**Kick-off: six-axis industrial robot arm, 20 kg**

We will develop a six-axis industrial robot arm for builders of machine-loading cells. Their customers still lift castings and forgings into machine tools by hand. These builders place yearly contracts by competitive bid, and compare price, downtime, and fit to the pedestals and grippers they own. Plan for 1,500 arms a year, at a works cost of 14,000 euros each without the cabinet.

Needs:

- Payload 20 kg, gripper included, with its centre up to 120 mm ahead of the tool face and 100 mm off its axis. An emergency stop raises this load to 500 N.
- Reach 1,811 mm, from the first axis to the wrist centre.
- At least 150°/s on the three main axes and 300°/s on the wrist axes. The first axis turns at least 300°.
- Repeatability within ±0.1 mm.
- Mass up to 280 kg.
- Pedestal: top 450 mm square, four M16 anchors on a 300 mm square. The base and its fixed connector stay inside that top.
- Tool face to ISO 9409-1: 63 mm bolt circle, M6, 80 mm outer pilot.
- Users mount 12 kg of valve gear at the elbow. They need a 6 mm air line there, and 24 V with two inputs and two outputs.
- Our present cabinet supplies 200 V three-phase servo power, 90 V for brakes and 24 V. All its lines must unplug at the base.
- The wrist works inside the machine, in coolant splash and chips. Ambient is 0 to 45 °C.
- ISO 10218-1 applies. The arm must hold any pose without power. If control fails, the three main axes must be stopped mechanically at the ends of their travel.
- Any motor can be changed with the arm on its pedestal.

Processes and suppliers are open.

**Design reasoning**

## What 20 kg does at full stretch

The payload weighs 196 N. Its centre lies up to √(220² + 100²) = 242 mm from the tilt axis, as the tool face is 100 mm ahead of that axis. J4 and J5 therefore hold 47 N·m, and J6 holds 196 N × 0.1 m = 20 N·m.

The reach is 150 mm from J1 to J2, 790 mm to J3, then 835 mm forward and 250 mm up to the wrist centre: 150 + 790 + √(835² + 250²) = 1,811.6 mm.

With its own weight and the payload at the tool face, I estimate 405 N·m at J3. At J2 the 83 kg beyond J3 adds 83 × 9.81 × 0.79 = 643 N·m and the upper arm about 100, so J2 holds some 1,150 N·m. Both are to be confirmed on the first arm. A payload centre 242 mm out adds up to 196 N × 0.142 m = 28 N·m to each. The 12 kg of valve gear adds about 118 N × 1.19 m = 140 N·m at J2 and about 50 N·m at J3.

## Where cables, motors and gears go

| Question | Chosen | Rejected, and why |
|---|---|---|
| Cables past J1 | through a 50 mm bore on the axis | an outside loop: 300° round the 286 mm turret is 750 mm of travelling cable, loose in the cell |
| Wrist motors | inside the forearm | behind the elbow: this needs nested shafts over 0.5 m long. The forward motors cost J3 only 3.4 kg × 9.81 × 0.6 m = 20 N·m |
| Wrist | closed fork, with lip seals | hollow wrist: every gear would need a clear bore, while users take air and signals at the elbow |
| J4 to J6 gearing | spur, hypoid and bevel gears | three more precision reducers: they work against the cost aim, and the drive must still turn corners |
| J2 balance | none | a balancer: it would add cost and mass. That J2's drive carries the full load without one isn't shown yet: 1,320 of 1,350 N·m, by estimate |

## Six axes, need against supply

J1 to J3 use bought cycloidal reducers, whose own main bearings carry the next link. That saves a separate slewing bearing at each joint. The J1 motor stands 106 mm aside and drives a hollow centre gear, so the axis stays free for cables.

| Axis | Load, N·m | Motor through gears | Rated / peak, N·m | °/s |
|---|---|---|---|---|
| J1 | starts and stops | 12 N·m × 132 | 980 / 2,450, set by the reducer | 195 |
| J2 | about 1,320 | 12 × 141 × 0.8 = 1,350 | 1,350 / 3,060; reducer 1,590 | 175 |
| J3 | about 480 | 8 × 128, before losses | 486 / 1,030, set by the reducer | 180 |
| J4 | 47 | 2.4 × 70 × 0.93 = 156 | 150 / 300 | 360 |
| J5 | 47 | 1.4 × 66 × 0.73 = 67 | 65 / 150 | 360 |
| J6 | 20 | 1.4 × 41 × 0.8 = 46 | 40 / 80 | 550 |

J1's motor then turns at 195 / 6 × 132 = 4,300 rpm, under its limit of 4,500. Every motor has a brake, to hold the arm's pose without power.

The J4 shaft runs in two angular bearings whose load centres are 107 mm apart. An emergency stop puts about 500 N × 0.8 m / 0.107 m = 3.7 kN on the rear one and 4.2 kN on the front one, besides the forearm's own weight.

## Keeping play out of the wrist

Each ear of the fork has three spur gears of 20, 66 and 56 teeth. On fixed centres their tolerances would add up. The idler therefore turns on an eccentric pin, and the side cover slides 0.25 mm each way with the cross shaft's outer bearing. The fitter closes each mesh to 0.02 mm. I expect 4.8, 4.8 and 4.4 minutes of arc at J4, J5 and J6.

Tilting J5 also turns the J6 train, which the controller must compensate.

## Iron below the shoulder, aluminium above

Base and turret are ductile iron: they are stiff, and J2 doesn't lift them. Everything cast beyond J2 is aluminium A356. I estimate the upper arm's casting at 19 kg. In iron, with the same walls, it would gain about 30 kg and use up the whole mass allowance.

The upper arm stands beside the forearm's plane, so its load twists it as well as bending it. It is therefore a closed box with 12 mm walls. J2's peak torque bends its waist at about 20 MPa.

The elbow casing carries the J4 gearbox on one 31 mm cheek, which every start of J1 bends sideways. Two 18 mm ribs brace it. I estimate 40 MPa against a fatigue limit near 60, still to be tested.

## When control fails

The stops are sized for three times peak torque.

- **J1:** 7,350 N·m at 153 mm is 48 kN on a tapered steel dog. Its most stressed section is 45 mm wide: 48 kN × 39 mm / 6,430 mm³ = 290 MPa, within the 345 MPa of S355 this thick.
- **J2:** 71 kN goes from a steel block into the arm through a tenon end that bears on 30 × 24 mm, at a mean of 99 MPa; the casting yields at 210.
- **J3:** a cast boss takes 29 kN at 29 kN × 13 mm / 4,500 mm³ = 84 MPa, against the same 210.

A full-speed crash is worse. The J1 dog then bends and is renewed. At J2 and J3 the rubber pads are renewed and the stops inspected. J1's dog, J2's tenon and J3's boss must still be proved before release, by sum and by test, at full speed and load; longer pads or a larger boss may cost some travel.

## Materials and processes at 1,500 a year

| Pieces | Material | Process | What it asks of the shape |
|---|---|---|---|
| Base, turret | ductile iron | sand casting, milling | draft, core openings |
| Upper arm, elbow casing, gearbox cover, forearm, wrist housing, side covers, tilting body | aluminium A356 | sand casting, milling | 1.2° draft, faced pads |
| Spur gears, gear shafts, seal sleeve | 16MnCr5 | turning, hobbing where toothed, hardening, grinding | run-out beside the teeth |
| Trunnion, tool flange, idler pins | 42CrMo4 | turning, grinding | bearing seats in line |
| Wrist nose, cable pipe | C45 | turning; milling for the nose | |
| J2 stop block | C45 | sawing, milling | |
| J1 stop dog | S355 | laser cutting | flat plate |
| Cable guard, cable bracket, apron, tie brackets | S235 | laser cutting, bending | |
| Arm cover, connector plate, lids | DC01 | laser cutting, one bent | |
| Cable saddles, four an arm | DC01 | stamping | one die |
| Three motor covers, forearm hatch | PC-ABS V0 | injection moulding | 3 mm walls, draft |
| Gaskets; stop pads | NBR | die cutting; cut from strip | |

Sand cores form the closed rooms, and patterns cost less than metal moulds at this volume. Reducers, servo motors, bearings, seals, and the matched hypoid and bevel pairs are bought.

## One harness, two loops

The harness is a loose lay of single wires and thin cables, so that it can twist. J1 turns 0.37 m of it by 170°, or 460° a metre. J4 turns 0.33 m by 200°, or 610°; the thickest pairs bear 780°. Sleeved loops pass J2 and J3, and a thin bundle goes through the hollow J4 shaft to the wrist motors. The air hose ends in a rotary union at the base, so J1 doesn't twist it. The connector plate has service loops and comes 200 mm off the base.

## Building and servicing

Build upward: base, J1 reducer, turret, J2 reducer, upper arm, elbow. The gearbox cover, hollow shaft and forearm are joined on the bench and close the J4 gearbox together. Then come the harness, wrist and covers.

The J1 to J4 motors come out once their covers are off. The J5 and J6 motors come out with the wrist, which six M8 screws hold.

## Check against the brief

- **Payload:** met at J4 to J6, also in an emergency stop: 500 N × 0.242 m = 121 N·m against peaks of 300 and 150, and 500 N × 0.1 m = 50 against 80. J2 and J3 are to be tested: at full stretch with the valve gear they hold about 1,320 of their 1,350 N·m and 480 of 486. At long reach the controller must ease J2's starts, to keep J1's bearings within 2,450 N·m of tilt; an emergency stop there goes beyond that. It raises the payload's pull 500 / 196 = 2.55 times, and that of all nearer parts by less. With 95 kg beyond J3, valve gear included, and J1 0.15 m behind J2, the tilt stays under 2.55 × (1,320 + 95 × 9.81 × 0.15) = 3,720 N·m. Catalogue reducers of this class (RV-100C) may bear 4,900 N·m for such a moment; the maker must confirm this for our version before release. The same stop may put 2.55 × 1,320 = 3,370 N·m on J2 and 2.55 × 480 = 1,220 on J3, over their peaks of 3,060 and 1,030: either their reducers' makers allow that for a moment, or the stop must be eased.
- **Reach:** met, 1,811 mm.
- **Speeds:** met; the slowest main axis makes 175°/s, the slowest wrist axis 360°/s.
- **J1 travel:** met, 340°.
- **Repeatability:** to be tested. Where the load reverses, 4.8 minutes of play is 0.14 mm at the tool face, so programs should approach from one side. At full stretch each minute in J1's reducer is another 0.56 mm; its maker must state the lost motion.
- **Mass:** met, about 250 kg by estimate.
- **Pedestal:** met; four 18 mm holes lie on the 300 mm square, and the connector's levers reach 208 mm behind the centre, against 225. The cabinet's plug reaches further.
- **Tool face:** met for bolt circle, threads and outer pilot. The inner bore is still 50 mm in the model, so tools centre on the 80 mm pilot. ISO 9409-1 has 40 mm there, and the flange must be bored to that before release.
- **Valve gear, air and signals:** met, with four M8 threads, an air outlet and an eight-pole socket at the elbow. J2 and J3 under the gear's weight are to be tested, as above.
- **Cabinet lines:** met, through one connector, with 18 of 20 power, 12 of 17 brake and all 36 signal contacts in use.
- **Splash and temperature:** to be tested. First J2's motor must be re-rated for 45 °C under its cover, as it gives 11.7 of its 12 N·m at full stretch.
- **ISO 10218-1:** to be assessed. Brakes and three mechanical stops are provided; all three stops are unproven at full speed. Holding without power is to be tested: J2's brake must hold up to 1,320 / 141 = 9.4 N·m.
- **Motor change on the pedestal:** met, with the arm propped while the J2, J3 or J4 motor and its brake are out; the two wrist motors need the wrist off. The harness is renewed whole.
- **Cost:** not costed; the sum against 14,000 euros is due before release. Geared wrist axes, no balancer and sand castings serve it.

design.py (build123d, millimetres) builds the pieces and their assembly, and ends with product, the parts list, where each made piece names the folder of its shop programs. Its other words: bodies: what moves as one, the first standing still; joins: how the copies of a body hold; joints: a tree, each at 0 in the pose drawn; loops: pins that close a linkage; couples: gears, screws, belts and cables; order: each copy with the way it comes from, and how far; show: about six seconds of the product at work; stands: false if it is held, hung or bolted down; mounted: what a wall, door or bench holds; yearly: how many are made in a year; spec: the ratings, loads, sizes and flows of such a product; drives: what moves each axis; tools: tool points with their payload; harnesses: wires and cables with their ends, holds and runs, cut to length; tolerances: datums, sizes and fits that matter, by piece. Part 1 of 4:

FILE: design.py
"""Six-axis industrial arm: 20 kg payload, 1811 mm reach, fork wrist, covered motors."""

import itertools
import math
from functools import cache
from typing import NamedTuple

from build123d import *


X, Y, Z = Vector(1, 0, 0), Vector(0, 1, 0), Vector(0, 0, 1)
SIDES = (1, -1)  # right, left


class Holes(NamedTuple):
    """Like holes: their mouths (or the seats of their screws' heads) and the way out of the metal."""
    at: list
    out: Vector
    kind: str  # tapped, clear, reamed or plain
    size: float
    depth: float
    through: bool = False
    sink: tuple = (0, 0)  # counterbore or spot face above the mouth: across, high
    drilled: float = 0  # a passage that goes on below a thread
    pitch: float = 0  # where it isn't the shop's usual one for the size


class Seat(NamedTuple):
    """A stepped bore: (across, deep) from its mouth."""
    at: tuple
    out: Vector
    steps: list


class Groove(NamedTuple):
    """An O-ring's gland in a flat face."""
    at: tuple
    out: Vector
    bore: float


class Pocket(NamedTuple):
    """A milled flat: its floor, its size, its corner radius and the height that is cleared."""
    floor: Plane
    long: float
    wide: float
    corner: float
    high: float


class Round(NamedTuple):
    """A turned piece along z: where it starts, then (across, up to) outside and inside."""
    start: float
    outer: list
    inner: list = []
    cones: list = []  # the (across, z) edges that a seal's lip is pushed over


class Gasket(NamedTuple):
    """A flat seal, at its free thickness."""
    plane: Plane
    thick: float
    rim: list
    window: list
    passed: list


class Teeth(NamedTuple):
    module: float
    count: int
    start: float
    end: float
    thinned: float = 0.02  # its share of the mesh's backlash, in modules


class Hypoid(NamedTuple):
    """A bought high-ratio pair; module, pitch radius and addendum are those of the pinion's thread."""
    starts: int
    count: int
    module: float
    pitch_r: float
    addendum: float
    hand: int


class Pad(NamedTuple):
    """A stop's rubber buffer; its bonded face is z = 0."""
    long: float
    wide: float
    thick: float


class Motor(NamedTuple):
    """A bought servo: the flange's face is z = 0, the shaft points to +z, the sockets are on +x."""
    square: float
    flange: float
    stator: float
    brake: float
    long: float
    pilot: float
    circle: float
    screw: int
    shaft: float
    shaft_long: float
    key: float
    tap: int
    power: str
    power_d: float
    way: int  # the sockets look toward the flange, or away from it


class Reducer(NamedTuple):
    """A bought cycloidal reducer with its own main bearings: sections of case and carrier, and its three crank gears."""
    case: list
    carrier: list
    crank: Teeth
    crank_r: float
    pins: int


def polar(r, degrees):
    return r * math.cos(math.radians(degrees)), r * math.sin(math.radians(degrees))


def facing(at, out, spin=0):
    """The plane at a point whose normal is out."""
    side = Y if abs(out.X) > 0.9 else X
    return Plane(at, x_dir=(side - out * side.dot(out)).rotate(Axis((0, 0, 0), out), spin), z_dir=out)


def circle(at, out, across, count, start=0, skip=()):
    return [facing(at, out).from_local_coords(polar(across / 2, start + 360 * k / count)) for k in range(count) if k not in skip]


def oblong(u0, u1, v0, v1, r=0):
    return [(u0, v0, r), (u1, v0, r), (u1, v1, r), (u0, v1, r)]


def shifted(corners, by):
    return [(u + by[0], v + by[1], r) for u, v, r in corners]


def clear(at, out, size, grip, sunk=0):
    """Clearance holes, from the seats of the heads through the grip."""
    return Holes([Vector(p) for p in at], out, "clear", size, grip, True, (SINK[size] if sunk else 0, sunk))


def tapped_under(holes, depth, through=False, gap=0):
    """The threads that the screws in those clearance holes go into."""
    return Holes([p - holes.out * (holes.depth + gap) for p in holes.at], holes.out, "tapped", holes.size, depth, through)


def clear_under(holes, depth):
    """The same holes in the sheet behind."""
    return clear([p - holes.out * holes.depth for p in holes.at], holes.out, holes.size, depth)


def port(at, out, size, passage, sunk=3):
    """Spot-faced threads for plugs and fittings, with the passage behind them."""
    return Holes([Vector(p) for p in at], out, "tapped", size, 12, False, (size + 9, sunk), passage)


def dowelled(at, out, depth, size=6, through=False):
    return Holes([Vector(p) for p in at], out, "reamed", size, depth, through)


def opposite(holes):
    """The holes that take the other ends of those dowels."""
    return holes._replace(out=-holes.out, depth=holes.depth + 1)


def sealed(at, out, *steps):
    """A pilot bore with an O-ring's gland round its mouth."""
    return Seat(at, out, [(steps[0][0] + 2 * GLAND_WIDE, GLAND_DEEP), *steps])


def moved(holes, place):
    return holes._replace(at=[(place * Pos(p)).position for p in holes.at], out=(place * Pos(holes.out)).position - place.position)


def motor_bolts(motor, at, out):
    return clear(circle(Vector(at) + out * motor.flange, out, motor.circle, 4, 45), out, motor.screw, motor.flange)


def wall_screw(axis, corners, rim, side, share, at):
    """A screw square to one drafted side of a cover that is drawn along x or y."""
    a, b = Vector(corners[side][:2]), Vector(corners[(side + 1) % len(corners)][:2])
    normal = Vector((b - a).Y, -(b - a).X).normalized()
    p = a + (b - a) * share - normal * (rim - at) * SLOPE
    lay = lambda v, w: axis * w + (X + Y - axis) * v.X + Z * v.Y
    return clear([lay(p, at)], lay(normal, -SLOPE).normalized(), 5, SHELL)


def slotted(at, out, depth, size):
    """A slot along y that guides a pin."""
    return Pocket(facing(Vector(at) - out * depth, out), size + SLIDE, size, size / 2 - 0.01, depth)


def k5(bore):
    """A bearing's press seat on a shaft, at the middle of its tolerance."""
    return bore + (0.006 if bore < 30 else 0.01)


def h5(bore):
    """A seat that its inner ring is pushed onto by hand."""
    return bore - (0.004 if bore < 30 else 0.006)


def n7(outside):
    """A bearing's press seat in a housing."""
    return outside - (0.016 if outside < 50 else 0.024)


def h7(outside):
    """A seat that its outer ring slides in."""
    return outside + (0.012 if outside < 50 else 0.018)


def tip(teeth):
    return teeth.module * (teeth.count + 2), teeth.end


def backlash(teeth):
    return round(teeth.module * teeth.thinned, 3)


def apart(a, b):
    return a.module * (a.count + b.count) / 2


# ---------------------------------------------------------------- Axes and pose
J2_AHEAD, J2_HIGH, ARM_LONG, J4_HIGH, FOREARM_LONG, FLANGE_OUT = 150, 525, 790, 250, 835, 100
LEAN, DIP, ROLL = 40, 22, 10
GROUND = Location()
ARM = Pos(0, J2_AHEAD, J2_HIGH) * Rot(LEAN, 0, 0)
ELBOW = ARM * Pos(0, 0, ARM_LONG) * Rot(-LEAN - DIP, 0, 0)
FORE = ELBOW * Pos(0, FOREARM_LONG, J4_HIGH) * Rot(0, ROLL, 0)
TILT = FORE * Rot(DIP - 90, 0, 0)
HAND = {1: Location(), -1: Rot(0, 180, 0)}  # the wrist's left side is its right side turned over

# ---------------------------------------------------------------- Shop standards
DRAFT, LEAD_IN = 1.2, 0.5
SEAL_CONE = (2, 4)  # deep, long: the lead-in of DIN 3760
# The spur gears' flanks are ground after hardening; they are programmed at the finished size
EASY = 0.07  # the thinning of a gear that a motor's or a reducer's pilot locates: its mesh has 0.09 modules of backlash, the others 0.04
LAPPED = 0.025  # of a hypoid or bevel pair, as shimmed; with the spur meshes J4, J5 and J6 have 4.8, 4.8 and 4.4 minutes of arc
SLOPE = math.tan(math.radians(DRAFT))
SLIP, PRESS = 0.04, 0.02  # off a pilot, and onto a pressed seat
DIAMOND_LAND, DIAMOND_PLAY = 1, 0.02  # a diamond dowel only clocks: its hole may lie about 0.07 nearer to the pilot or the round dowel, or further off
RP_EIGHTH = 9.728  # pipe thread ISO 7 Rp1/8
PITCH = {4: 0.7, 5: 0.8, 6: 1, 8: 1.25, 10: 1.5, 12: 1.75, 16: 1.5, 60: 2, RP_EIGHTH: 0.907}
CLEAR = {4: 4.5, 5: 5.5, 6: 6.6, 8: 9, 10: 11, 12: 13.5, 16: 18}
SINK = {4: 9, 5: 9.5, 6: 11, 8: 14, 10: 17.5, 12: 20, 16: 36}
CORD, GLAND_WIDE, GLAND_DEEP = 2, 2.8, 1.6  # O-rings, squeezed 20%
# The covers that hold bearings, and the wrist on the forearm, close metal to metal on anaerobic flange sealant
BONDED_SEAL = {5: (5.7, 9, 1), 6: (6.7, 10, 1), 8: (8.7, 13, 1), 10: (10.7, 16, 1.5)}  # sealing washers: bore, outside, thick
HARD_WASHER = {8: (8.4, 16, 1.6), 10: (10.5, 20, 2)}  # ISO 7089, 300 HV: at 26 and 40 kN a screw they put under 190 MPa on the aluminium
SHIM, END_PLAY = 0.5, 0.2  # shims are chosen to set preload and mesh; deep groove bearings keep end play
THIN, MEDIUM, THICK, HEAVY = 1.52, 2.28, 3.04, 19.05  # sheet gauges
SHELL = 3  # wall of the moulded covers
KEY, WHEEL_KEY = 5, 6
KEYS = {"Short key": (KEY, 10), "Wheel key": (WHEEL_KEY, 16), "Ring key": (KEY, 32)}  # DIN 6885 A: square, long
KEY_PROUD = {4: 1.5, 5: 2, 6: 2.5, 8: 3}

# ---------------------------------------------------------------- Motors and reducers
LARGE = Motor(130, 14, 150, 210, 255, 110, 145, 8, 24, 40, 8, 6, "M23 6", 26, 1)  # J1 and J2
MIDDLE = Motor(130, 14, 100, 150, 190, 110, 145, 8, 24, 40, 8, 6, "M17 7", 20, 1)  # J3
SMALL = Motor(80, 8, 90, 132, 158, 70, 90, 5, 14, 28, 5, 4, "M12 power 6", 17, 1)  # J4
TINY = Motor(60, 7, 60, 102, 126, 50, 70, 4, 11, 24, 4, 0, "M12 power 6", 17, -1)  # J5 and J6
PILOT_HIGH = 3.5
J1_PINION_TEETH, CENTRE_WHEEL, CENTRE_PINION = Teeth(2, 22, 34, 52, EASY), Teeth(2, 84, 299, 315), Teeth(1.5, 48, 240, 256, EASY)
J2_INPUT_TEETH, J3_INPUT_TEETH = Teeth(1.25, 17, 66, 82, EASY), Teeth(1, 17, 66, 78, EASY)
CASE_CIRCLE, CARRIER_CIRCLE = {"J1": 220, "J2": 206, "J3": 148}, {"J1": 204, "J2": 152, "J3": 92}  # the reducers' bolt circles
# (r, z) sections
J1_REDUCER = Reducer([(88.1, -8), (94.5, -8), (94.98, -7.5), (94.98, 0), (125, 0), (125, 52), (124, 53), (111.1, 53), (111.1, 35.9), (88.1, 35.9), (88.1, 10.1), (92.1, 6), (88.1, 1.9)],
                     [(30, -4), (88, -4), (88, 2), (92, 6), (88, 10), (88, 36), (111, 36), (111, 56), (89.98, 56), (89.98, 59.5), (89.5, 60), (84, 60), (84, 56), (h7(100) / 2, 56), (h7(100) / 2, 46), (46, 46), (46, 6), (30, 6)],
                     Teeth(1.5, 32, 11, 25), 60, 52)
J2_REDUCER = Reducer([(86.1, 2), (111, 2), (112, 3), (112, 30), (91.98, 30), (91.98, 67.5), (91.5, 68), (86.1, 68), (86.1, 62.1), (89.1, 59), (86.1, 55.9), (86.1, 42), (84, 42), (84, 26), (86.1, 26)],
                     [(21, -5), (39.5, -5), (39.98, -4.5), (39.98, 0), (93, 0), (93, 1.9), (86, 1.9), (86, 25.5), (80, 25.5), (80, 42.5), (86, 42.5), (86, 56), (89, 59), (86, 62), (86, 70), (21, 70)],
                     Teeth(1.25, 57, 28, 40), 46.25, 42)
J3_REDUCER = Reducer([(56.1, 2), (65, 2), (65, 25), (82, 25), (83, 26), (83, 49), (62.98, 49), (62.98, 60.5), (62.5, 61), (56.1, 61), (56.1, 54.1), (59.1, 51), (56.1, 47.9)],
                     [(21, -5), (29.5, -5), (29.98, -4.5), (29.98, 0), (59, 0), (59, 1.9), (56, 1.9), (56, 48), (59, 51), (56, 54), (56, 63), (14, 63), (14, 16), (21, 16)],
                     Teeth(1, 42, 32, 42), 29.5, 52)

# ---------------------------------------------------------------- Base
FOOT, FOOT_HIGH, ANCHORS, FOOT_NOTCH = 343, 22, 300, 156
LOCATING_FACE, GASKET, GASKET_GAP = 169.5, 1.2, 1  # the front toes are milled to lie against a stop
TOE_LOBE, TOE_LOBE_R = (92, -166), 20  # on each rear toe
BASE_HIGH, BASE_ROOF, PIPE_SEAT = 230, 198, 214
BASE_CONE = [(0, 0), (169, 0), (149, 208, 4), (141, 210, 2), (140, BASE_HIGH), (0, BASE_HIGH)]
BASE_ROOM = [(0, 0), (138, 0), (124, BASE_ROOF, 4), (0, BASE_ROOF)]
PANEL_BACK, PANEL_WIDE, PANEL_HIGH, PLATE_SEAT = -160, 240, 200, -163
PLATE, WINDOW, PLATE_FACE = oblong(-111, 111, 27, 192, 6), oblong(-96, 96, 42, 177, 10), PLATE_SEAT - THICK
SOCKET_AT, CELLS_AT, BLANK_AT, AIR_AT, EARTH_AT = (-30, 122), (61, 110), (-42, 56), (16, 70), (-82, 162)  # on the plate: x, z
LID_SEAT = PLATE_FACE - GASKET_GAP
BLANK, BLANK_WINDOW = shifted(oblong(-46, 46, -13, 37, 3), BLANK_AT), shifted(oblong(-28, 28, -7, 7, 3), BLANK_AT)  # the window lies between the two screws
LID = shifted([(s * u, s * v, r) for s in SIDES for u, v, r in ((-12, -67, 5), (12, -67, 5), (12, -56, 2), (33, -56, 3), (33, 56, 3), (12, 56, 2))], CELLS_AT)
CELLS_WINDOW, SOCKET_WINDOW = shifted(oblong(-27, 27, -51, 51, 2), CELLS_AT), shifted(oblong(-43, 43, -17.5, 17.5, 3), SOCKET_AT)
ANCHOR_HOLES = clear([(x * ANCHORS / 2, y * ANCHORS / 2, FOOT_HIGH - 2) for x in SIDES for y in SIDES], Z, 16, FOOT_HIGH - 2, 3)  # for M16 anchors
LIFTING_THREADS = Holes([Vector(x * 155, y * 112, FOOT_HIGH - 2) for x in SIDES for y in SIDES], Z, "tapped", 10, FOOT_HIGH - 2, True, (26, 3))  # for four DIN 580 M10 eyebolts of 230 kg, whose 45 rings turn clear of the cone
J1_STOP, J1_LUG_FOOT, J1_LUG_TOP = 171, 211, BASE_HIGH - 1  # behind, round the grease outlet; at that angle each way the turret's dog lies flat against it
J1_CASE_SEAT = sealed((0, 0, BASE_HIGH), Z, (190, BASE_HIGH - PIPE_SEAT))
PIPE_PILOT = sealed((0, 0, PIPE_SEAT), Z, (56, 5), (50, PIPE_SEAT - BASE_ROOF + 1))
FRAME_EARTH = Holes([Vector(-84, -140, 54)], -Y, "tapped", 5, 10, False, (17.5, 3))  # on a boss with a bare face, which looks out of the window's corner
J1_CASE_BOLTS = clear(circle((0, 0, BASE_ROOF + 2), -Z, CASE_CIRCLE["J1"], 12, 15), -Z, 10, BASE_HIGH - BASE_ROOF - 2, 3)
PIPE_TOP, PIPE_TRACK, HOLLOW, BUSH_BORE = 342, 56, 50, 40  # the cables' bore is the same at J1 and J4, and bushes keep them off its wall
PIPE = Round(PIPE_SEAT - 4, [(PIPE_TRACK - SLIP, PIPE_SEAT), (88, PIPE_SEAT + 5), (PIPE_TRACK, PIPE_TOP)], [(HOLLOW, PIPE_TOP)], [(PIPE_TRACK, PIPE_TOP)])
PIPE_BOLTS = clear(circle((0, 0, PIPE_SEAT + 5), Z, 73, 4, 45), Z, 5, 5)
J1_OUTLET = port([(0, PANEL_BACK + 1, 219)], -Y, 8, 67)
PLATE_BOLTS = clear([(x, PLATE_FACE, z) for x, z in ((0, 35), (0, 184), *[(s * u, v) for u, v in ((102, 35), (103, 58), (103, 110), (102, 184), (82, 184)) for s in SIDES])], -Y, 5, THICK)
SOCKET_BOLTS = clear([(SOCKET_AT[0] + 51.5 * x, PLATE_FACE - 4, SOCKET_AT[1] + 16 * z) for x in SIDES for z in SIDES], -Y, 4, 4)  # housing size 16B: 103 x 32
BLANK_BOLTS = clear([(BLANK_AT[0] + 38 * x, LID_SEAT - MEDIUM, BLANK_AT[1]) for x in SIDES], -Y, 4, MEDIUM + GASKET_GAP)
HOLDER_BOLTS = clear([(CELLS_AT[0] + 22 * s, PLATE_FACE, CELLS_AT[1] + 61 * s) for s in SIDES], -Y, 4, THICK)
LID_BOLTS = clear([(CELLS_AT[0], LID_SEAT - THICK, CELLS_AT[1] + 60 * s) for s in SIDES], -Y, 4, THICK + GASKET_GAP)

# ---------------------------------------------------------------- Turret
TURRET_LOW, TURRET_TOP, J1_SEAT, J1_OFFSET = 286, 345, 350, apart(J1_PINION_TEETH, CENTRE_WHEEL)
TURRET_DISC = [(0, TURRET_LOW), (143, TURRET_LOW), (142.3, 320, 4), (134, 323, 3), (129, TURRET_TOP, 6), (0, TURRET_TOP)]
SEAM, J2_SEAT, J2_FACE = 10, 58, 98  # along x: the cover's rim, the motor's flange, the reducer's carrier
J1_MOTOR_AT, J2_MOTOR_AT, J2_CARRIER_AT = (-J1_OFFSET, 0, J1_SEAT), (J2_SEAT, J2_AHEAD, J2_HIGH), (J2_FACE, J2_AHEAD, J2_HIGH)
BARREL = [(0, SEAM), (101, SEAM, 3), (103, 30, 4), (120, 32, 6), (118, J2_FACE - 2, 2), (94, J2_FACE - 2), (93, J2_FACE), (0, J2_FACE)]
BARREL_ROOM = [(0, SEAM - 1), (91, SEAM - 1), (90, J2_SEAT + 2, 2), (86, J2_SEAT + 2), (85, J2_SEAT), (0, J2_SEAT)]
UPRIGHT = [(40, 330), (95, 290), (150, 290, 8), (160, 362, 40), (251, 478), (J2_AHEAD, J2_HIGH), (46, 500)]
UPRIGHT_ROOM = [(56, 348, 8), (130, 348, 8), (184, 416, 8), (58, 428, 8)]
UPRIGHT_WEB, GUSSET_TOE, LEDGE_TOP = 76, -54, 376
# The J1 stop's dog lies in a milled step at the front. Its tongue tapers, so that three times the peak torque (48 kN) stresses it evenly, to 290 MPa.
# In a crash at full speed (1200 J) it yields all along, at about 85 kN over 14 mm, and is renewed
DOG_FACE, DOG_LOW, DOG_TOP, DOG_WIDE, TONGUE = 144, J1_LUG_FOOT + 2, 332, 114, 24
DOG_SIDE = [(TONGUE / 2, DOG_LOW, 2), (TONGUE / 2, J1_LUG_TOP + 2, 6), (17, 241, 20), (30, TURRET_LOW, 6), (DOG_WIDE / 2, TURRET_LOW, 6), (DOG_WIDE / 2, DOG_TOP, 3)]
DOG = DOG_SIDE + [(-u, v, r) for u, v, r in DOG_SIDE[::-1]]
DOG_STEP = Pocket(facing((0, DOG_FACE + 15, DOG_TOP), -Z), DOG_WIDE + 22, 30, 10, DOG_TOP - TURRET_LOW)
DOG_BOLTS = clear([(33 * k, DOG_FACE + HEAVY, 309) for k in (-1, 0, 1)], Y, 16, HEAVY)
HOIST_THREAD = Holes([Vector(72, J2_AHEAD, J2_HIGH + 119)], Z, "tapped", 12, 22)  # for an eyebolt, to lower the turret onto its reducer
SHOULDER_COVER = [(-102, 368, 22), (165, 368, 25), (253, 480, 30), (253, 570, 30), (208, 615, 30), (112, 615, 20), (76, 643, 20), (-57, 643, 25), (-102, 598, 25)]
SHOULDER_END, SHOULDER_BEVEL, SHOULDER_REAR_RIM = -250, 36, -42
SHOULDER_BOLTS = [wall_screw(X, SHOULDER_COVER, SEAM, *spot) for spot in ((2, 0.55, -3), (1, 0.35, -44), (8, 0.56, -53))]
J1_CARRIER_SEAT = sealed((0, 0, TURRET_LOW), -Z, (180, 32), (h7(85), 42 + END_PLAY), (80, 51), (58, 60))  # gear room, bearing, seal, pipe
J1_BOLT_SEAT, J1_BOLT_ANGLES = 331, (-7, *[22.5 * k for k in range(5, 16) if k != 8])  # the first stands aside, so that drill and driver pass the J2 lug
J1_CARRIER_BOLTS = clear([(*polar(CARRIER_CIRCLE["J1"] / 2, angle), J1_BOLT_SEAT) for angle in J1_BOLT_ANGLES], Z, 10, J1_BOLT_SEAT - TURRET_LOW, 20)
J1_MOTOR_SEAT, J1_MOTOR_BOLTS = sealed(J1_MOTOR_AT, Z, (LARGE.pilot, 5), (52, 54)), motor_bolts(LARGE, J1_MOTOR_AT, Z)
J1_INLET = port([(150, -26, 304)], X, 8, 66)
J2_INLET_WAY = Y.rotate(Axis.X, 11.25)  # between two carrier screws; grease crosses the reducer to the outlets in the arm
J2_INLET = Holes([Vector(J2_FACE - 16, J2_AHEAD, J2_HIGH) + J2_INLET_WAY * 119], J2_INLET_WAY, "tapped", RP_EIGHTH, 12, drilled=99)
J2_CARRIER_SEAT = sealed(J2_CARRIER_AT, X, (80, 6), (44, J2_FACE - J2_SEAT))
J2_CARRIER_BOLTS = clear(circle((J2_SEAT + 11, J2_AHEAD, J2_HIGH), -X, CARRIER_CIRCLE["J2"], 16, skip=(2, 6, 10, 14)), -X, 10, J2_FACE - J2_SEAT - 11, 11)
J2_MOTOR_SEAT, J2_MOTOR_BOLTS = sealed(J2_MOTOR_AT, -X, (LARGE.pilot, 5)), motor_bolts(LARGE, J2_MOTOR_AT, -X)
CENTRE_GEAR = Round(CENTRE_PINION.start, [tip(CENTRE_PINION), (68, 272), (k5(80), TURRET_LOW), (85, CENTRE_WHEEL.start), tip(CENTRE_WHEEL), (70, 318), (k5(65), 328)], [(58, 328)])
J1_PINION = Round(4, [(38, J1_PINION_TEETH.start), tip(J1_PINION_TEETH)], [(LARGE.shaft, LARGE.shaft_long), (6.6, 45), (11, J1_PINION_TEETH.end)])
J2_INPUT = Round(4, [(38, 46), (17.5, J2_INPUT_TEETH.start), tip(J2_INPUT_TEETH)], [(LARGE.shaft, LARGE.shaft_long), (6.6, J2_INPUT_TEETH.end)])
J3_INPUT = Round(4, [(38, 46), (14, J3_INPUT_TEETH.start), tip(J3_INPUT_TEETH)], [(MIDDLE.shaft, MIDDLE.shaft_long), (6.6, J3_INPUT_TEETH.end)])
GUARD_TAB, GUARD_RIGHT, GUARD_LOW, GUARD_TOP = -62, 38, 383, 558
GUARD_BACK = SHOULDER_COVER[0][0] + SHELL + (SEAM - GUARD_TAB) * SLOPE
RAMP_FROM, RAMP_FALL, RAMP_LONG = 70, 26, 108  # the cable bracket's slope
FINGER_NECK, FINGER_WIDE = Vector(22, -46, 450), 20  # it has a finger behind the guard, with a neck for a tie
RAMP = Pos(RAMP_FROM, 0, LEDGE_TOP) * Rot(0, RAMP_FALL, 0) * Pos(0, 0, THICK)
BRACKET_BOLTS = clear([(x, y, LEDGE_TOP + THICK) for x, y in ((-28, -70), (32, -70), (54, -34))], Z, 6, THICK)
GUARD_BOLTS = clear([(x, GUARD_BACK, 396) for x in (-19, 15)], -Y, 6, MEDIUM)
GUARD_TOP_BOLT = clear([(21, 37, GUARD_TOP)], Z, 5, MEDIUM)

# ---------------------------------------------------------------- Upper arm (z from J2 toward J3)
ARM_IN, ARM_OUT, HUB_R, HEAD_R, WAIST = 128, 236, 123, 93, 60
ARM_SIDE = [(-130, 178), (-85, 200, 50), (30, 208, 300), (210, ARM_OUT, 300), (715, ARM_OUT, 50), (800, 180, 60), (900, 163)]  # (z, x) of the outer face
ARM_ROOM, ARM_WALL = [(-91, 85, 10), (0, 139, 110), (91, 85, 10), (47, 270, 100), (47, 625, 100), (62, 700, 20), (-62, 700, 20), (-47, 625, 100), (-47, 270, 100)], 12
HEAD_ROOM = [(159, 680), (198, 680), (198, 748, 10), (167, 796, 4), (159, 796, 4)]  # x, z
TROUGH_WIDE, TROUGH_FLOOR, CORE_HOLES, CORE_HOLE = 62, 213, (272, 440, 608), 32
BOSS_R, BOSS_ANGLE, BOSS_HIGH = 210, 78, 24  # a boss on the inner face, with a rib that runs out toward the J2 stop
J2_CASE_SEAT, J3_CASE_SEAT = sealed((ARM_IN, 0, 0), -X, (184, 44)), sealed((ARM_IN, 0, ARM_LONG), -X, (126, 18))
J2_CASE_BOLTS = clear(circle((ARM_IN + 48, 0, 0), X, CASE_CIRCLE["J2"], 16, 11.25), X, 10, 48)._replace(sink=(21, 52))
J2_OUTLETS, J3_OUTLET = port([(201, 55 * s, -25) for s in SIDES], X, 8, 32, 6), port([(172, -30, ARM_LONG + 35)], X, 8, 29, 8)  # for grease
# The stops bear three times their drives' peak torque, and their pads are renewed after a crash.
# J2: a steel block, whose tenon puts that 71 kN into the arm at 100 MPa; it tips with 32 kN on a screw. Tenon and screws
J2_STOP_R, J2_STOP_ANGLE, BLOCK_LONG, BLOCK_WIDE, BLOCK_HIGH, TENON, TENON_CORNER = 129, 68, 72, 30, 50, 26, 12
J2_STOP = facing((ARM_IN + TENON, *polar(J2_STOP_R, J2_STOP_ANGLE)), -X, 90 - J2_STOP_ANGLE)
TENON_PLAY = 0.2  # the block seats on its foot; at a blow it shifts until the tenon's end bears
STOP_POCKET = Pocket(J2_STOP, BLOCK_LONG + TENON_PLAY, BLOCK_WIDE + TENON_PLAY, TENON_CORNER, TENON)
STOP_BOLTS = clear([(BLOCK_LONG / 4 * s, 0, BLOCK_HIGH - 13) for s in SIDES], Z, 12, BLOCK_HIGH - 13, 13)
J3_STOP_R, J3_STOP_WIDE, J3_STOP_HIGH = 106, 30, 22  # J3: a boss that is cast under the head, and bears its 29 kN at 85 MPa
J3_STOP = facing((ARM_IN + 2, 0, ARM_LONG - J3_STOP_R), -X)
J2_PAD, J3_PAD, LUG_TIP = Pad(BLOCK_WIDE, 22, 20), Pad(24, 18, 10), ARM_IN - 2  # 90 Shore A, one on each end of each stop
J2_LUG, J3_LUG = (170, 266), (2, 53)  # degrees round the axis, on the turret and the elbow: where the stop's middle is when a pad meets their lug, 2 degrees past the travel
ARM_EARTH = Holes([Vector(TROUGH_FLOOR - 2, 22, 262)], X, "tapped", 5, ARM_WALL - 2, True)  # on a bare bed under the cover
EARTH_BED = Pocket(facing(ARM_EARTH.at[0] - Z * 9, X, 90), 32, 13, 4, 2.5)
ARM_COVER_FROM, ARM_COVER_TO = 236, 700
ARM_COVER_BOLTS = clear([(ARM_OUT + THIN, 41 * s, z) for s in SIDES for z in (250, 435, 620)], X, 5, THIN)

# ---------------------------------------------------------------- Elbow (origin on J3, y along the forearm)
J3_SEAT, J3_FACE = 44, 79
CHEEK = [(-84, -70, 14), (36, -70, 6), (70, -112, 8), (100, -112, 12), (120, -40, 60), (200, 74), (200, 190), (150, 174, 30), (-84, 64, 14)]
BOX_REAR, BOX_FLOOR, BOX_SPLIT, BOX_FRONT, BOX_NOSE, BOX_WALL, PAD_TOP = 165, 187, 250, 272, 282, 14, 337
GEARBOX = [(48, 66, 8), (79, 72, 8), (83, 284, 25), (36, 332, 25), (-44, 330, 25), (-168, 222, 22), (-180, 130, 22), (-142, 72, 22)]
BOX_STEPS = [(170, 198, 290, -130), (190, 224, 278, -126)]  # on the slanting side, ahead of the hood: from and to along y, top, end along x
RIB_WIDE, RIB_HIGH, RIB_ROOT, RIB_BLEND = 18, 52, 3, 25  # two ribs on the cheek's inner face brace the gearbox against J1's starts and stops
CHEEK_RIBS = [((-41, 70), (175, 171), -30, [(20, 50, 40), (20, BOX_REAR, RIB_BLEND)]),  # from and to in (y, z), the toe's y, the crest in (x, y)
              ((77, 34), (175, 82), 82, [(12, BOX_REAR, RIB_BLEND)])]
J4_SEAT = 143
J3_MOTOR_AT, J4_MOTOR_AT = (J3_SEAT, 0, 0), (-89, J4_SEAT, 232)
ELBOW_COVER = [(-58, -124, 45), (98, -124, 30), (160, 20, 30), (160, 148, 16), (62, 148, 40), (-88, 66, 22), (-88, -106, 14)]
ELBOW_RIM, ELBOW_END = 37, -163
ELBOW_BOLTS = [wall_screw(X, ELBOW_COVER, ELBOW_RIM, *spot) for spot in ((0, 0.82, 27), (1, 0.6, 27), (5, 0.92, 27))]
HOOD, HOOD_END = oblong(-137, -33, 156, 286, 7), -22  # the J4 motor's cover
HOOD_BOLTS = [wall_screw(Y, HOOD, BOX_REAR, *spot) for spot in ((2, 0.5, 156), (3, 0.4, 156))]
APRON_BACK, APRON_LOW, APRON_HIGH = -93, -75, 73  # the sheet cover behind the J3 axis
APRON_RIB = [(40, 143, 3), (APRON_BACK + 2.5, APRON_HIGH - 1.5, 3), (APRON_BACK + 2.5, -50, 3), (-80, -54), (-80, 56), (40, 112)]  # backs it
APRON_BOLTS = clear([(J3_FACE - 2 + THIN, -70, z) for z in (-52, 50)], X, 5, THIN)
J3_CASE_BOLTS = clear(circle((J3_FACE + 25, 0, ARM_LONG), -X, CASE_CIRCLE["J3"], 12, 15), -X, 8, ARM_IN - J3_FACE - 25)  # on the upper arm
J3_CARRIER_SEAT, J3_CARRIER_GLAND = Seat((J3_FACE, 0, 0), X, [(60, 6), (44, 22)]), Groove((J3_FACE, 0, 0), X, 106)  # the O-ring lies outside the screws
J3_MOTOR_SEAT, J3_MOTOR_BOLTS = sealed(J3_MOTOR_AT, -X, (MIDDLE.pilot, 14)), motor_bolts(MIDDLE, J3_MOTOR_AT, -X)
J3_CARRIER_BOLTS = clear(circle((J3_SEAT + 14, 0, 0), -X, CARRIER_CIRCLE["J3"], 12), -X, 8, J3_FACE - J3_SEAT - 14)
J3_INLET = port([(J3_FACE - 13, -82, 11.5)], -Y, 6, 65)  # for grease, between two carrier screws
# A diamond dowel, pressed into the casting between two screws, clocks each side of each reducer
CASE_DOWELS = {axis: dowelled(circle(seat.at, seat.out, CASE_CIRCLE[axis], 1), seat.out, 10, 8) for axis, seat in (("J1", J1_CASE_SEAT), ("J2", J2_CASE_SEAT), ("J3", J3_CASE_SEAT))}
CARRIER_DOWELS = {axis: dowelled(circle(seat.at, seat.out, CARRIER_CIRCLE[axis], 1, angle), seat.out, 10, 8)
                  for axis, seat, angle in (("J1", J1_CARRIER_SEAT, -56), ("J2", J2_CARRIER_SEAT, 45), ("J3", J3_CARRIER_SEAT, 75))}
TOOL_PORT, AIR_PORT = (Holes([Vector(J3_FACE - 4, y, z)], X, "tapped", size, 29, True, (size + 10, 3)) for y, z, size in ((122, 112, 16), (128, 80, 12)))
# The J4 train, motor to hollow shaft
J4_PINION_TEETH, FIRST_WHEEL = Teeth(1, 18, 45, 59, EASY), Teeth(1, 84, 189, 201)
FIRST_PINION, SECOND_WHEEL = Teeth(1.25, 17, FIRST_WHEEL.end, 220), Teeth(1.25, 76, 205, 219)
SECOND_PINION, J4_WHEEL = Teeth(1.5, 25, 223, 247), Teeth(1.5, 84, 224, 246)
GEAR_SEAT, WHEEL_SEAT, JOURNAL, FREE_JOURNAL = 17, 22, k5(15), h5(15)
SECOND_AT = Vector(0, 0, J4_HIGH) + (X * apart(SECOND_PINION, J4_WHEEL)).rotate(Axis.Y, 105)
SPAN = Vector(J4_MOTOR_AT[0], 0, J4_MOTOR_AT[2]) - SECOND_AT
SWING = math.acos((SPAN.length ** 2 + apart(FIRST_PINION, SECOND_WHEEL) ** 2 - apart(J4_PINION_TEETH, FIRST_WHEEL) ** 2) / (2 * SPAN.length * apart(FIRST_PINION, SECOND_WHEEL)))
FIRST_AT = SECOND_AT + (SPAN.normalized() * apart(FIRST_PINION, SECOND_WHEEL)).rotate(Axis.Y, -math.degrees(SWING))
J4_PINION = Round(4, [(24, 32), (15, J4_PINION_TEETH.start), tip(J4_PINION_TEETH)], [(SMALL.shaft, SMALL.shaft_long), (4.5, J4_PINION_TEETH.end)])
FIRST_SHAFT = Round(BOX_FLOOR - 9, [(JOURNAL, BOX_FLOOR), (GEAR_SEAT + PRESS, FIRST_WHEEL.end), tip(FIRST_PINION), (16.8, BOX_SPLIT), (FREE_JOURNAL, BOX_SPLIT + 9)])
SECOND_SHAFT = Round(BOX_FLOOR - 11, [(JOURNAL, BOX_FLOOR), (20, SECOND_WHEEL.start - 5), (WHEEL_SEAT + 1.5 * PRESS, SECOND_WHEEL.end), (28, SECOND_PINION.start), tip(SECOND_PINION),
                                      (20, BOX_SPLIT), (FREE_JOURNAL, BOX_SPLIT + 11)])
# The hollow shaft's bearings stand back to back, their load centres 107 apart. The nut at the rear draws the forearm's root
# against the sleeve and the front inner ring, and so sets the preload
J4_REAR, J4_FRONT, J4_TRACK, J4_THREAD, J4_NUT, J4_ROOT = 190, 254, 55, 60, (80, 13), BOX_NOSE + 1
J4_SHAFT = Round(BOX_REAR + 2, [(J4_TRACK, 176), (J4_THREAD - 0.1, 184.5), (57, J4_REAR - 1), (h5(60), J4_REAR + 13), (63, J4_WHEEL.start), tip(J4_WHEEL), (k5(95), J4_ROOT), (60 - SLIP, J4_ROOT + 5)],
                 [(HOLLOW, J4_ROOT + 5)], [(J4_TRACK, BOX_REAR + 2)])
J4_SLEEVE = Round(J4_FRONT + 13, [(102, J4_FRONT + 15), (110, J4_ROOT)], [(k5(95) - PRESS, J4_ROOT)], [(110, J4_ROOT)])
ROOT_CIRCLE = 78
ROOT_BOLTS, ROOT_DOWEL = clear(circle((0, 0, 232), -Z, ROOT_CIRCLE, 8, 22.5), -Z, 8, J4_ROOT - 232, 8), dowelled([(ROOT_CIRCLE / 2, 0, J4_ROOT)], Z, 8)  # in the J4 shaft
J4_MOTOR_SEAT, J4_MOTOR_BOLTS = sealed(J4_MOTOR_AT, -Y, (SMALL.pilot, 4), (28, BOX_FLOOR - J4_SEAT + 1)), motor_bolts(SMALL, J4_MOTOR_AT, -Y)
J4_REAR_SEAT = Seat((0, BOX_REAR, J4_HIGH), -Y, [(95, 10.5), (93, J4_REAR - BOX_REAR), (n7(78), J4_REAR + 10 - BOX_REAR), (72, 39)])  # seal, room for the nut's KM12 socket (90 across), bearing
J4_FRONT_SEAT = Seat((0, BOX_NOSE, J4_HIGH), Y, [(130, 12.5), (120 - 2 * PRESS, BOX_NOSE - J4_FRONT), (114, 32.5)])  # P7: the bearing stays tight when the aluminium is warm
REAR_SEATS, FRONT_SEATS = ([Seat(at + Y * y, out, [(fit(across), wide + play), (across - 6, wide + 2)]) for at, across, wide in ((FIRST_AT, 32, 9), (SECOND_AT, 35, 11))]
                           for y, out, fit, play in ((BOX_FLOOR, Y, h7, END_PLAY), (BOX_SPLIT, -Y, n7, 0)))
BOX_BOLTS = clear([(x, BOX_FRONT - 7, z) for x, z in ((66, 80), (73, 180), (73, 278), (30, 323), (-40, 321), (-104, 267), (-160, 216), (-170, 133), (-134, 81), (-35, 77))], Y, 6, 15, 8)
BOX_DOWELS = [(72, BOX_SPLIT, 130), (-166, BOX_SPLIT, 175)]  # a round one, then a diamond one
BOX_JACKS = Holes([Vector(x, BOX_SPLIT, z) for x, z in ((71, 105), (-72, 294))], -Y, "tapped", 6, BOX_FRONT - BOX_SPLIT, True)  # to push the cover off
J4_FILL, J4_VENT = port([(-88, BOX_FRONT - 2, 258)], Y, 8, 20.5), port([(-112, BOX_FRONT - 2, 238)], Y, 6, 20.5)  # high on the cover, clear of the equipment pad
J4_DRAIN, J4_GLASS = port([(-85, BOX_FRONT - 2, 94)], Y, 8, 20.5, 3), port([(-128, BOX_FRONT - 2, 170)], Y, 16, 20.5, 3)
PAD_HOLES = Holes([Vector(20 * s, y, PAD_TOP) for s in SIDES for y in (192, 230)], Z, "tapped", 8, 10)  # for 12 kg of equipment
FLANK_HOLES = Holes([Vector(x, BOX_REAR, z) for x, z in ((-152, 200), (-165, 130), (-150, 106))], -Y, "tapped", 8, 10)  # on the back of the gearbox, for the user's cable clamps

# ---------------------------------------------------------------- Forearm and wrist (origin at the wrist centre)
ROOT, JOINT, THROAT = J4_ROOT - FOREARM_LONG, -226, -111  # along y: the J4 shaft's face, the wrist's joint, the bottom of the fork
TUBE_R, WRIST_HALF, EAR_R, FOREARM_WALL = 56, 66, 58, 6
BODY_HALF, EAR_IN, EAR_FLOOR, EAR_OUT = 44, 46, 63, 81  # along x
FOREARM_ROWS = [(ROOT, 60, 60, 58), (-518, 60, 60, 58), (-508, TUBE_R, TUBE_R, 54), (-420, TUBE_R, TUBE_R, 54), (-406, 57.5, TUBE_R, 51), (-392, 62, 58, 44),
                (-360, 75, 63.5, 22), (-348, 79.5, 65.5, 15), (-338, EAR_OUT, WRIST_HALF, 12), (JOINT, EAR_OUT, WRIST_HALF, 6)]  # y, half width, half height, corner
HATCH, HATCH_WAY, HATCH_HIGH = oblong(-334, JOINT - 3, -45, 45, 10), oblong(-316, -256, -30, 30, 12), 18
HATCH_SEAT = -EAR_OUT - 1  # faced for the gasket
HATCH_RIM = HATCH_SEAT - GASKET_GAP
HATCH_BOLTS = clear([(HATCH_RIM - SHELL, y, 39 * s) for y in (-326, -282, -238) for s in SIDES], -X, 4, SHELL)
ROOT_SEAT, SLEEVE_GLAND = sealed((0, ROOT, 0), -Y, (60, 6), (HOLLOW, 31)), Groove((0, ROOT, 0), -Y, 98)  # an O-ring on each side of the screws
BULKHEAD, GROMMET_HOLE, WRIST_BUNDLE = -396, 32, 8.5  # a wall across the tube shuts the motors' room
TUBE_DRAIN = Holes([Vector(0, BULKHEAD - FOREARM_WALL - 6, -TUBE_R)], -Z, "plain", 5, FOREARM_WALL + 1, True)  # on the side that is open to the J4 bore
WRIST_BOLTS = clear([(x, THROAT - 13, (WRIST_HALF - 10) * s) for x in (-30, 0, 30) for s in SIDES], Y, 8, THROAT - 13 - JOINT, 14)
WRIST_DOWELS = [(58 * s, JOINT, (WRIST_HALF - 10) * s) for s in SIDES]  # a round one, then a diamond one
# The trains in the two ears
CROSS_TEETH, IDLER_TEETH, EAR_TEETH = (Teeth(1.5, count, 68, 80) for count in (20, 66, 56))
# The gears go in with 0.06 of backlash a mesh, and the fitter closes each mesh to 0.02, as drawn. He turns the idler's eccentric pin in its tight hole by its hexagon socket,
# and then slides the side cover, which carries the cross shaft's outer bearing, along its slots before he tightens its screws
TAKE_UP, ECCENTRIC, SLIDE = 0.055, 0.12, 0.5
IDLER_Y = TAKE_UP - apart(EAR_TEETH, IDLER_TEETH)
CROSS_Y = TAKE_UP + IDLER_Y - apart(IDLER_TEETH, CROSS_TEETH)
EAR_POCKET = [(CROSS_Y - 42, -48, 17), (IDLER_Y, -53, 100), (45.5, -42.5, 42), (45.5, 42.5, 42), (IDLER_Y, 53, 100), (CROSS_Y - 42, 48, 17)]
RING_WELL = shifted([(-39, -45, 36), (39, -45, 15), (39, 45, 15), (-39, 45, 15)], (CROSS_Y, 0))
PINION_BEARING, PINION_THREAD = (7, 27.6), (33.5, 49)  # from the motor's face; the bearing keeps the hypoid's thrust and moment off the motor
PINION_SEAT = 20.012  # m5, as the pinion is hollow there
HYPOIDS = {1: Hypoid(2, 47, 0.85, 6, 0.8, -1), -1: Hypoid(7, 48, 1.35, 7.5, 1, 1)}  # J5's ring carries 23 N m rated and 54 at the peak; its pinion's lead is 8 degrees
HYPOID_BAND, HYPOID_FLANKS = (28, 37), {1: 28, -1: 12}  # the teeth's radii on the ring, and the pressure angle of each flank
HYPOID_X, HYPOID_OFFSET, MID_WALL, RING_HUB = 31, 16, 13, 48
BEVEL_MODULE, BEVEL_PINION, BEVEL_RING, BEVEL_TOE = 2, 17, 36, 0.72  # the teeth begin at this share of the cone's length
WRIST_MOTOR_AT = {s: (s * HYPOID_X, JOINT, -HYPOID_OFFSET) for s in SIDES}
WRIST_MOTOR_SEATS = [sealed(at, -Y, (TINY.pilot, 4), (h7(47), PINION_BEARING[1]), (41, 38)) for at in WRIST_MOTOR_AT.values()]
WRIST_MOTOR_BOLTS = [motor_bolts(TINY, at, -Y) for at in WRIST_MOTOR_AT.values()]
EAR_SEAT, CROSS_SEAT = Seat((EAR_FLOOR, 0, 0), X, [(n7(85), 11), (80, 18)]), Seat((MID_WALL, CROSS_Y, 0), X, [(h7(35), 11 + SHIM), (29, MID_WALL + 1)])
PIN_HOLE = dowelled([(EAR_FLOOR - 2, IDLER_Y, -ECCENTRIC)], X, 9, 12)._replace(sink=(24, 3))
CROSS_SHAFT = Round(1.5, [(JOURNAL, MID_WALL), (GEAR_SEAT + PRESS, RING_HUB), (22, CROSS_TEETH.start), tip(CROSS_TEETH), (21, EAR_OUT - SHIM), (FREE_JOURNAL, EAR_OUT + 11)])
IDLER_STEP = IDLER_TEETH.end - 11
IDLER = Round(66, [(44, IDLER_TEETH.start), tip(IDLER_TEETH)], [(30, IDLER_STEP), (n7(35), IDLER_TEETH.end)])
IDLER_HOLES = Holes(circle((0, 0, IDLER_TEETH.end), Z, 66, 6), Z, "plain", 16, IDLER_TEETH.end - IDLER_TEETH.start, True)  # for lightness
PIN_END, HEXAGON, HEXAGON_DEEP = 87, 6, 5
IDLER_PIN = Round(53, [(12 + 1.5 * PRESS, EAR_FLOOR - 2), (20, IDLER_STEP), (15.35, EAR_OUT - END_PLAY), (12 - SLIP, PIN_END)], [(0, PIN_END - HEXAGON_DEEP - 2), (HEXAGON, PIN_END)])  # as turned; its journal is then ground off centre
HUB_TRACK, EAR_BEARING, TRUNNION_END = 62, 52, 66  # the seal's track passes freely through the bearing
BEVEL_BEARING = 11  # the width of each 7202 in the trunnion
HUB_STEPS, HUB_CONE = [(38 - SLIP, BODY_HALF), (HUB_TRACK, EAR_BEARING)], [(HUB_TRACK, BODY_HALF)]
J5_GEAR = Round(40, [*HUB_STEPS, (h5(65), EAR_BEARING + 10 + SHIM), (70, EAR_TEETH.start), tip(EAR_TEETH)], [(24, EAR_TEETH.end)], HUB_CONE)
TRUNNION = Round(40, [*HUB_STEPS, (h5(65), EAR_BEARING + 10), (70, TRUNNION_END)], [(n7(35), 40 + BEVEL_BEARING), (29, TRUNNION_END - BEVEL_BEARING), (n7(35), TRUNNION_END)], HUB_CONE)
HUB_CIRCLE = 51
HUB_BOLTS = clear(circle((0, 0, 61.5), Z, HUB_CIRCLE, 7, 180, skip=(3, 4)), Z, 5, 61.5 - BODY_HALF, 19)  # in the J5 gear and the trunnion
HUB_DOWELS = dowelled([(*polar(HUB_CIRCLE / 2, 180 + 26 * s), BODY_HALF) for s in SIDES], -Z, 9, 5)  # they carry the J5 torque
DRIVER_HOLES = Holes(circle((0, 0, EAR_TEETH.end), Z, HUB_CIRCLE, 7, 180), Z, "plain", 14, EAR_TEETH.end - EAR_TEETH.start, True)  # the trunnion's screws go in through the J6 gear
# The J6 gear sits tight on a spline, DIN 5480 15 x 0.8 x 17, whose flanks bear 55 MPa at the peak torque; they are drawn straight
SPLINES, SPLINE_R, SPLINE_THICK, SPLINE_TIP, J6_BORE = 17, 7.05, 1.25, 14.84, 13.4  # the tooth is that thick at that radius
END_WASHER = (5.5, 22, 3)  # it clamps the J6 gear, two spacers, two inner rings and the shim against the bevel pinion's head
BEVEL_THREAD = Holes([Z * (EAR_TEETH.end - 0.5)], Z, "tapped", 5, 15)
LID_RIM, LID_HIGH = 6, 16  # the wrist's side covers
SIDE_RECESS = [(IDLER_Y - 36, -43, 8), (36, -35, 34), (36, 35, 34), *shifted([(-36, 43, 8), (-36, 13, 8), (13, 13, 12), (13, -13, 12), (-36, -13, 8)], (IDLER_Y, 0))]  # round a rib that holds the idler's pin
SIDE_BOLTS = clear([(EAR_OUT + LID_RIM - 1, y, s * z) for y, z in ((-217, 20), (-207, 57.5), (-160, 57.5), (-112, 58), (-54, 56), polar(51, 85), polar(51, 30)) for s in SIDES], X, 4, LID_RIM - 1, 3)
SIDE_DOWELS = [(EAR_OUT, -184, 57), (EAR_OUT, 51, 0)]
SIDE_JACKS = Holes([Vector(EAR_OUT, y, z) for y, z in ((-184, -57.5), (-83, 57.5))], -X, "tapped", 4, LID_RIM, True)  # to push the cover off
SIDE_PORT = port([(EAR_OUT + LID_HIGH - 2, -142, -34)], X, 6, LID_HIGH)
WRIST_FILL, WRIST_GLASS = port([(48, CROSS_Y, WRIST_HALF - 3)], Z, 8, 20), port([(-49, CROSS_Y, WRIST_HALF - 3)], Z, 16, 20)

CLAMP_HOLES, FOREARM_CLAMP_HOLES = (Holes([Vector(-70, y, WRIST_HALF - 1) for y in row], Z, "tapped", 5, 8) for row in ((-196, -172, -136), (-316, -292, -256)))  # along the top, for the user's cable clamps
NOSE_FACE, NOSE_END, NOSE_HIGH = 40, 85, 47
BODY_ROWS = [(NOSE_FACE, BODY_HALF + 3.5, NOSE_HIGH + 1), (-20, BODY_HALF + 2.3, NOSE_HIGH - 1), (-33, BODY_HALF + 2, 38), (-54, 30, 22)]  # as cast: y, half width, half height
BODY_SEAT, HUB_SEAT = sealed((0, NOSE_FACE, 0), Y, (78 + SLIP, 29), (58, 56)), sealed((BODY_HALF, 0, 0), X, (38, 24))  # the oil room ends 7 short of the rearmost hub threads
NOSE = Round(NOSE_FACE, [(118, 48), (87, NOSE_END)], [(n7(78), 46), (72, 68), (n7(78), NOSE_END)])
NOSE_BOLTS = clear([(36 * u, 38 * v, 48) for u in SIDES for v in SIDES], Z, 6, 8)
TOOL_CIRCLE = 63
FLANGE = Round(31, [(24 - SLIP, 36), (h5(60), 78 + SHIM), (64, NOSE_END + 1), (80 - SLIP / 2, FLANGE_OUT)], [(0, 56), (HOLLOW, FLANGE_OUT)])
TOOL_HOLES, TOOL_DOWEL = Holes(circle((0, 0, FLANGE_OUT), Z, TOOL_CIRCLE, 8, skip=(0,)), Z, "tapped", 6, 9), dowelled([(TOOL_CIRCLE / 2, 0, FLANGE_OUT)], Z, 7)
RING_BOLTS = clear(circle((0, 0, 24), -Z, 36, 6), -Z, 5, 12)

# ---------------------------------------------------------------- Cable holders
SLEEVE, BUNDLE, SADDLE_SPAN, SADDLE_WIDE = "grey sleeve 25", 27, 44, 16  # outside the castings the trunk lies loose in a cloth sleeve; tape builds it up where the saddles grip
SADDLE_BOLTS = clear([(0, s * SADDLE_SPAN / 2, THIN) for s in SIDES], Z, 4, THIN)
RAMP_SADDLE = RAMP * Pos(RAMP_LONG - 14, -48, 0)  # each saddle's x runs along the cable
ARM_SADDLES = [facing((TROUGH_FLOOR - 2, 0, z), X, 90).location for z in (140, 686)]
ELBOW_SADDLE = facing((J3_FACE - 4, 83, -85), X, 35).location
TIE_FOOT, TIE_LEG, TIE_WIDE, TIE_NECK, TRUNK_R = 46, 38, 26, 29, 10
TIE_BOLTS = clear([(TIE_FOOT - 7, 7 * s, MEDIUM) for s in SIDES], Z, 5, MEDIUM)
BASE_TIE, TURRET_TIE = facing((-57, 0, BASE_ROOF), -Z, 180).location, facing((TRUNK_R, TIE_NECK, 490), -Y).location
CHEEK_TIE, J4_TIE = facing((J3_SEAT + 4, 122, 12), -X, 180).location, facing((MEDIUM - 8, BOX_REAR, 125), -Y, 180).location


def saddle_bed(place):
    return Pocket(Plane(place), SADDLE_WIDE + 6, SADDLE_SPAN + 14, 4, 2.5)


def tie_bed(place):
    return Pocket(Plane(place * Pos(TIE_FOOT / 2, 0, 0)), TIE_FOOT + 6, TIE_WIDE + 6, 8, 10)


# ================================================================ Sketches and features that many pieces share
def across_x(x):
    return Plane.YZ.offset(x)


def across_y(y):
    """Sketched in (x, z); its normal is -y."""
    return Plane.XZ.offset(-y)


def across_z(z):
    return Plane.XY.offset(z)


def outline(plane, corners):
    """A polygon on a plane; a third number on a corner is its radius."""
    with BuildSketch(plane) as sketch:
        turn = sum(a[0] * b[1] - a[1] * b[0] for a, b in zip(corners, corners[1:] + corners[:1]))
        Polygon(*[c[:2] for c in corners[::1 if turn > 0 else -1]], align=None)
        for u, v, *radius in corners:
            if radius and radius[0]:
                fillet(sketch.vertices().sort_by_distance((u, v, 0))[0], radius[0])
    return sketch.sketch


def inset(corners, by, thinner=0):
    """An anticlockwise polygon with its sides moved inward, and its outside radii less by thinner."""
    moved = []
    for a, b, c in zip(corners[-1:] + corners[:-1], corners, corners[1:] + corners[:1]):
        m, n = (Vector(p[1] - q[1], q[0] - p[0]).normalized() for p, q in ((a, b), (b, c)))
        step = (m + n) * (by / max(1 + m.dot(n), 0.01))
        moved.append((b[0] + step.X, b[1] + step.Y, *[max(r - math.copysign(thinner, m.cross(n).Z), 1) for r in b[2:] if r]))
    return moved


def sector(plane, inner, outer, angles, short=0):
    """A piece of a ring, with rounded corners; its ends lie parallel to two rays, and short of them."""
    apex = Vector(polar(short / math.sin(math.radians(angles[1] - angles[0]) / 2), sum(angles) / 2))
    with BuildSketch(plane) as sketch:
        Circle(outer)
        Circle(inner, mode=Mode.SUBTRACT)
        Polygon(apex, *[apex + Vector(polar(2 * outer, angle)) for angle in angles], align=None, mode=Mode.INTERSECT)
        fillet(sketch.vertices(), 4)
    return sketch.sketch


def turned(profile, plane=Plane.XY, mode=Mode.ADD):
    """Revolves (r, z) corners about the plane's normal."""
    revolve(outline(Plane(plane.origin, x_dir=plane.x_dir, z_dir=-plane.y_dir), profile), Axis(plane.origin, plane.z_dir), mode=mode)


def cup(plane_at, corners, rim, end, bevel, wall=0):
    """A drafted cover with a bevelled, rounded end; with wall, the room inside it."""
    lean, ease = (rim - end - bevel) * SLOPE, min(bevel / 4, 5)
    side = [(rim + 9, -9 * SLOPE), (rim + 2 + wall, -(2 + wall) * SLOPE), (end + bevel + ease, lean - ease * SLOPE), (end + bevel - 0.7 * ease, lean + 0.7 * ease),
            (end + 0.7 * ease, lean + bevel - 0.7 * ease), (end, lean + bevel + ease), (end, 500)]
    with BuildPart() as body:
        loft([outline(plane_at(at), inset(corners, by, wall)) for at, by in inset(side, -wall)[1:-1]], ruled=True)
    return body.part


def bent(plane, line, gauge):
    """The section of a bent sheet: line is one face, and the metal lies to its left."""
    ends = [tuple(2 * p - q for p, q in zip(line[k], line[n])) for k, n in ((0, 1), (-1, -2))]
    other = inset([ends[0], *line, ends[1]], gauge)[1:-1]
    left = [(b[0] - a[0]) * (c[1] - b[1]) > (b[1] - a[1]) * (c[0] - b[0]) for a, b, c in zip(line, line[1:], line[2:])]
    radii = lambda outer: [0, *(gauge * (1 + (turn == outer)) for turn in left), 0]
    return outline(plane, [(*p, r) for p, r in zip(line, radii(True))] + [(*p, r) for p, r in zip(other, radii(False))][::-1])


def stepped(start, steps):
    """(r, z) corners of (across, up to) steps."""
    return [(d / 2, z) for (d, end), begin in zip(steps, [start, *(s[1] for s in steps)]) for z in (begin, end)]


def broken(line, ends, keep, cones=()):
    """A stepped line, metal to its left, with a lead-in chamfer on each outside corner."""
    out = []
    for a, b, c in zip([ends[0], *line], line, [*line[1:], ends[1]]):
        before, after = Vector(a) - Vector(b), Vector(c) - Vector(b)
        if after.cross(before).Z > 0 and min(before.length, after.length) > 1.5 * LEAD_IN and not keep(b):
            face = abs((before + after).X)
            sizes = (min(SEAL_CONE[0], face - 2 * LEAD_IN), SEAL_CONE[1]) if (2 * b[0], b[1]) in cones else (LEAD_IN, LEAD_IN)
            out += [tuple(Vector(b) + way.normalized() * sizes[way.Y != 0])[:2] for way in (before, after)]
        else:
            out.append(b)
    return out


def round_lines(piece):
    """The outside and the bore of a turned piece; edges that look into a neck, and those of screw holes, stay square."""
    outer, inner = stepped(piece.start, piece.outer), stepped(piece.start, piece.inner or [(0, piece.outer[-1][1])])[::-1]
    necks = [z for k in range(2, len(outer) - 2, 2) if outer[k - 1][0] > outer[k][0] < outer[k + 2][0] for _, z in outer[k:k + 2]]
    return broken(outer, (inner[-1], inner[0]), lambda c: c[1] in necks, piece.cones), broken(inner, (outer[-1], outer[0]), lambda c: c[0] < 6)


def spun(piece):
    outer, inner = round_lines(piece)
    turned(outer + inner)


def half_tooth(module, count, r, thinner):
    """Half the angle that a 20 degree involute tooth takes at a radius."""
    pitch_r = module * count / 2
    pitch_roll, roll = (math.acos(min(1, pitch_r * math.cos(math.radians(20)) / at)) for at in (pitch_r, r))
    return math.degrees((math.pi * module / 2 - thinner) / 2 / pitch_r + math.tan(pitch_roll) - pitch_roll - math.tan(roll) + roll)


def cut_teeth(teeth):
    """Involute gaps; a tooth stands on +x."""
    m, pitch_r = teeth.module, teeth.module * teeth.count / 2
    half = lambda r: half_tooth(m, teeth.count, r, backlash(teeth))
    root, foot, top, step = pitch_r - 1.25 * m, max(pitch_r * math.cos(math.radians(20)), pitch_r - m), pitch_r + 1.05 * m, 360 / teeth.count
    flank = lambda middle, s: [polar(r, middle + s * (half(r) + math.degrees(0.15 * m / r) * (r == root))) for r in (root, foot, pitch_r + 0.1 * m, top)]
    edges = []
    for k in range(teeth.count):
        up, down, following = flank(k * step, -1), flank(k * step, 1)[::-1], flank((k + 1) * step, -1)
        edges += [Edge.make_line(*up[:2]), Edge.make_three_point_arc(*up[1:]), Edge.make_line(up[3], down[0]),
                  Edge.make_three_point_arc(*down[:3]), Edge.make_line(*down[2:]), Edge.make_line(down[3], following[0])]
    gaps = Face(Wire.make_circle(top + m), [Wire(edges)])
    extrude(across_z(teeth.start) * gaps, teeth.end - teeth.start, dir=Z, clean=False, mode=Mode.SUBTRACT)


def keyway_top(bore, key):
    return bore / 2 + KEY_PROUD[key] + 0.3


def cut_keyway(bore, key, start, end):
    extrude(outline(across_z(start), oblong(0, keyway_top(bore, key), -key / 2, key / 2)), end - start, mode=Mode.SUBTRACT)


def key_seat(key, middle, shaft=GEAR_SEAT):
    size, long = KEYS[key]
    sunk = size - KEY_PROUD[size]
    return Pocket(facing((shaft / 2 - sunk, 0, middle), X, 90), long, size, size / 2 - 0.01, sunk + 0.1)
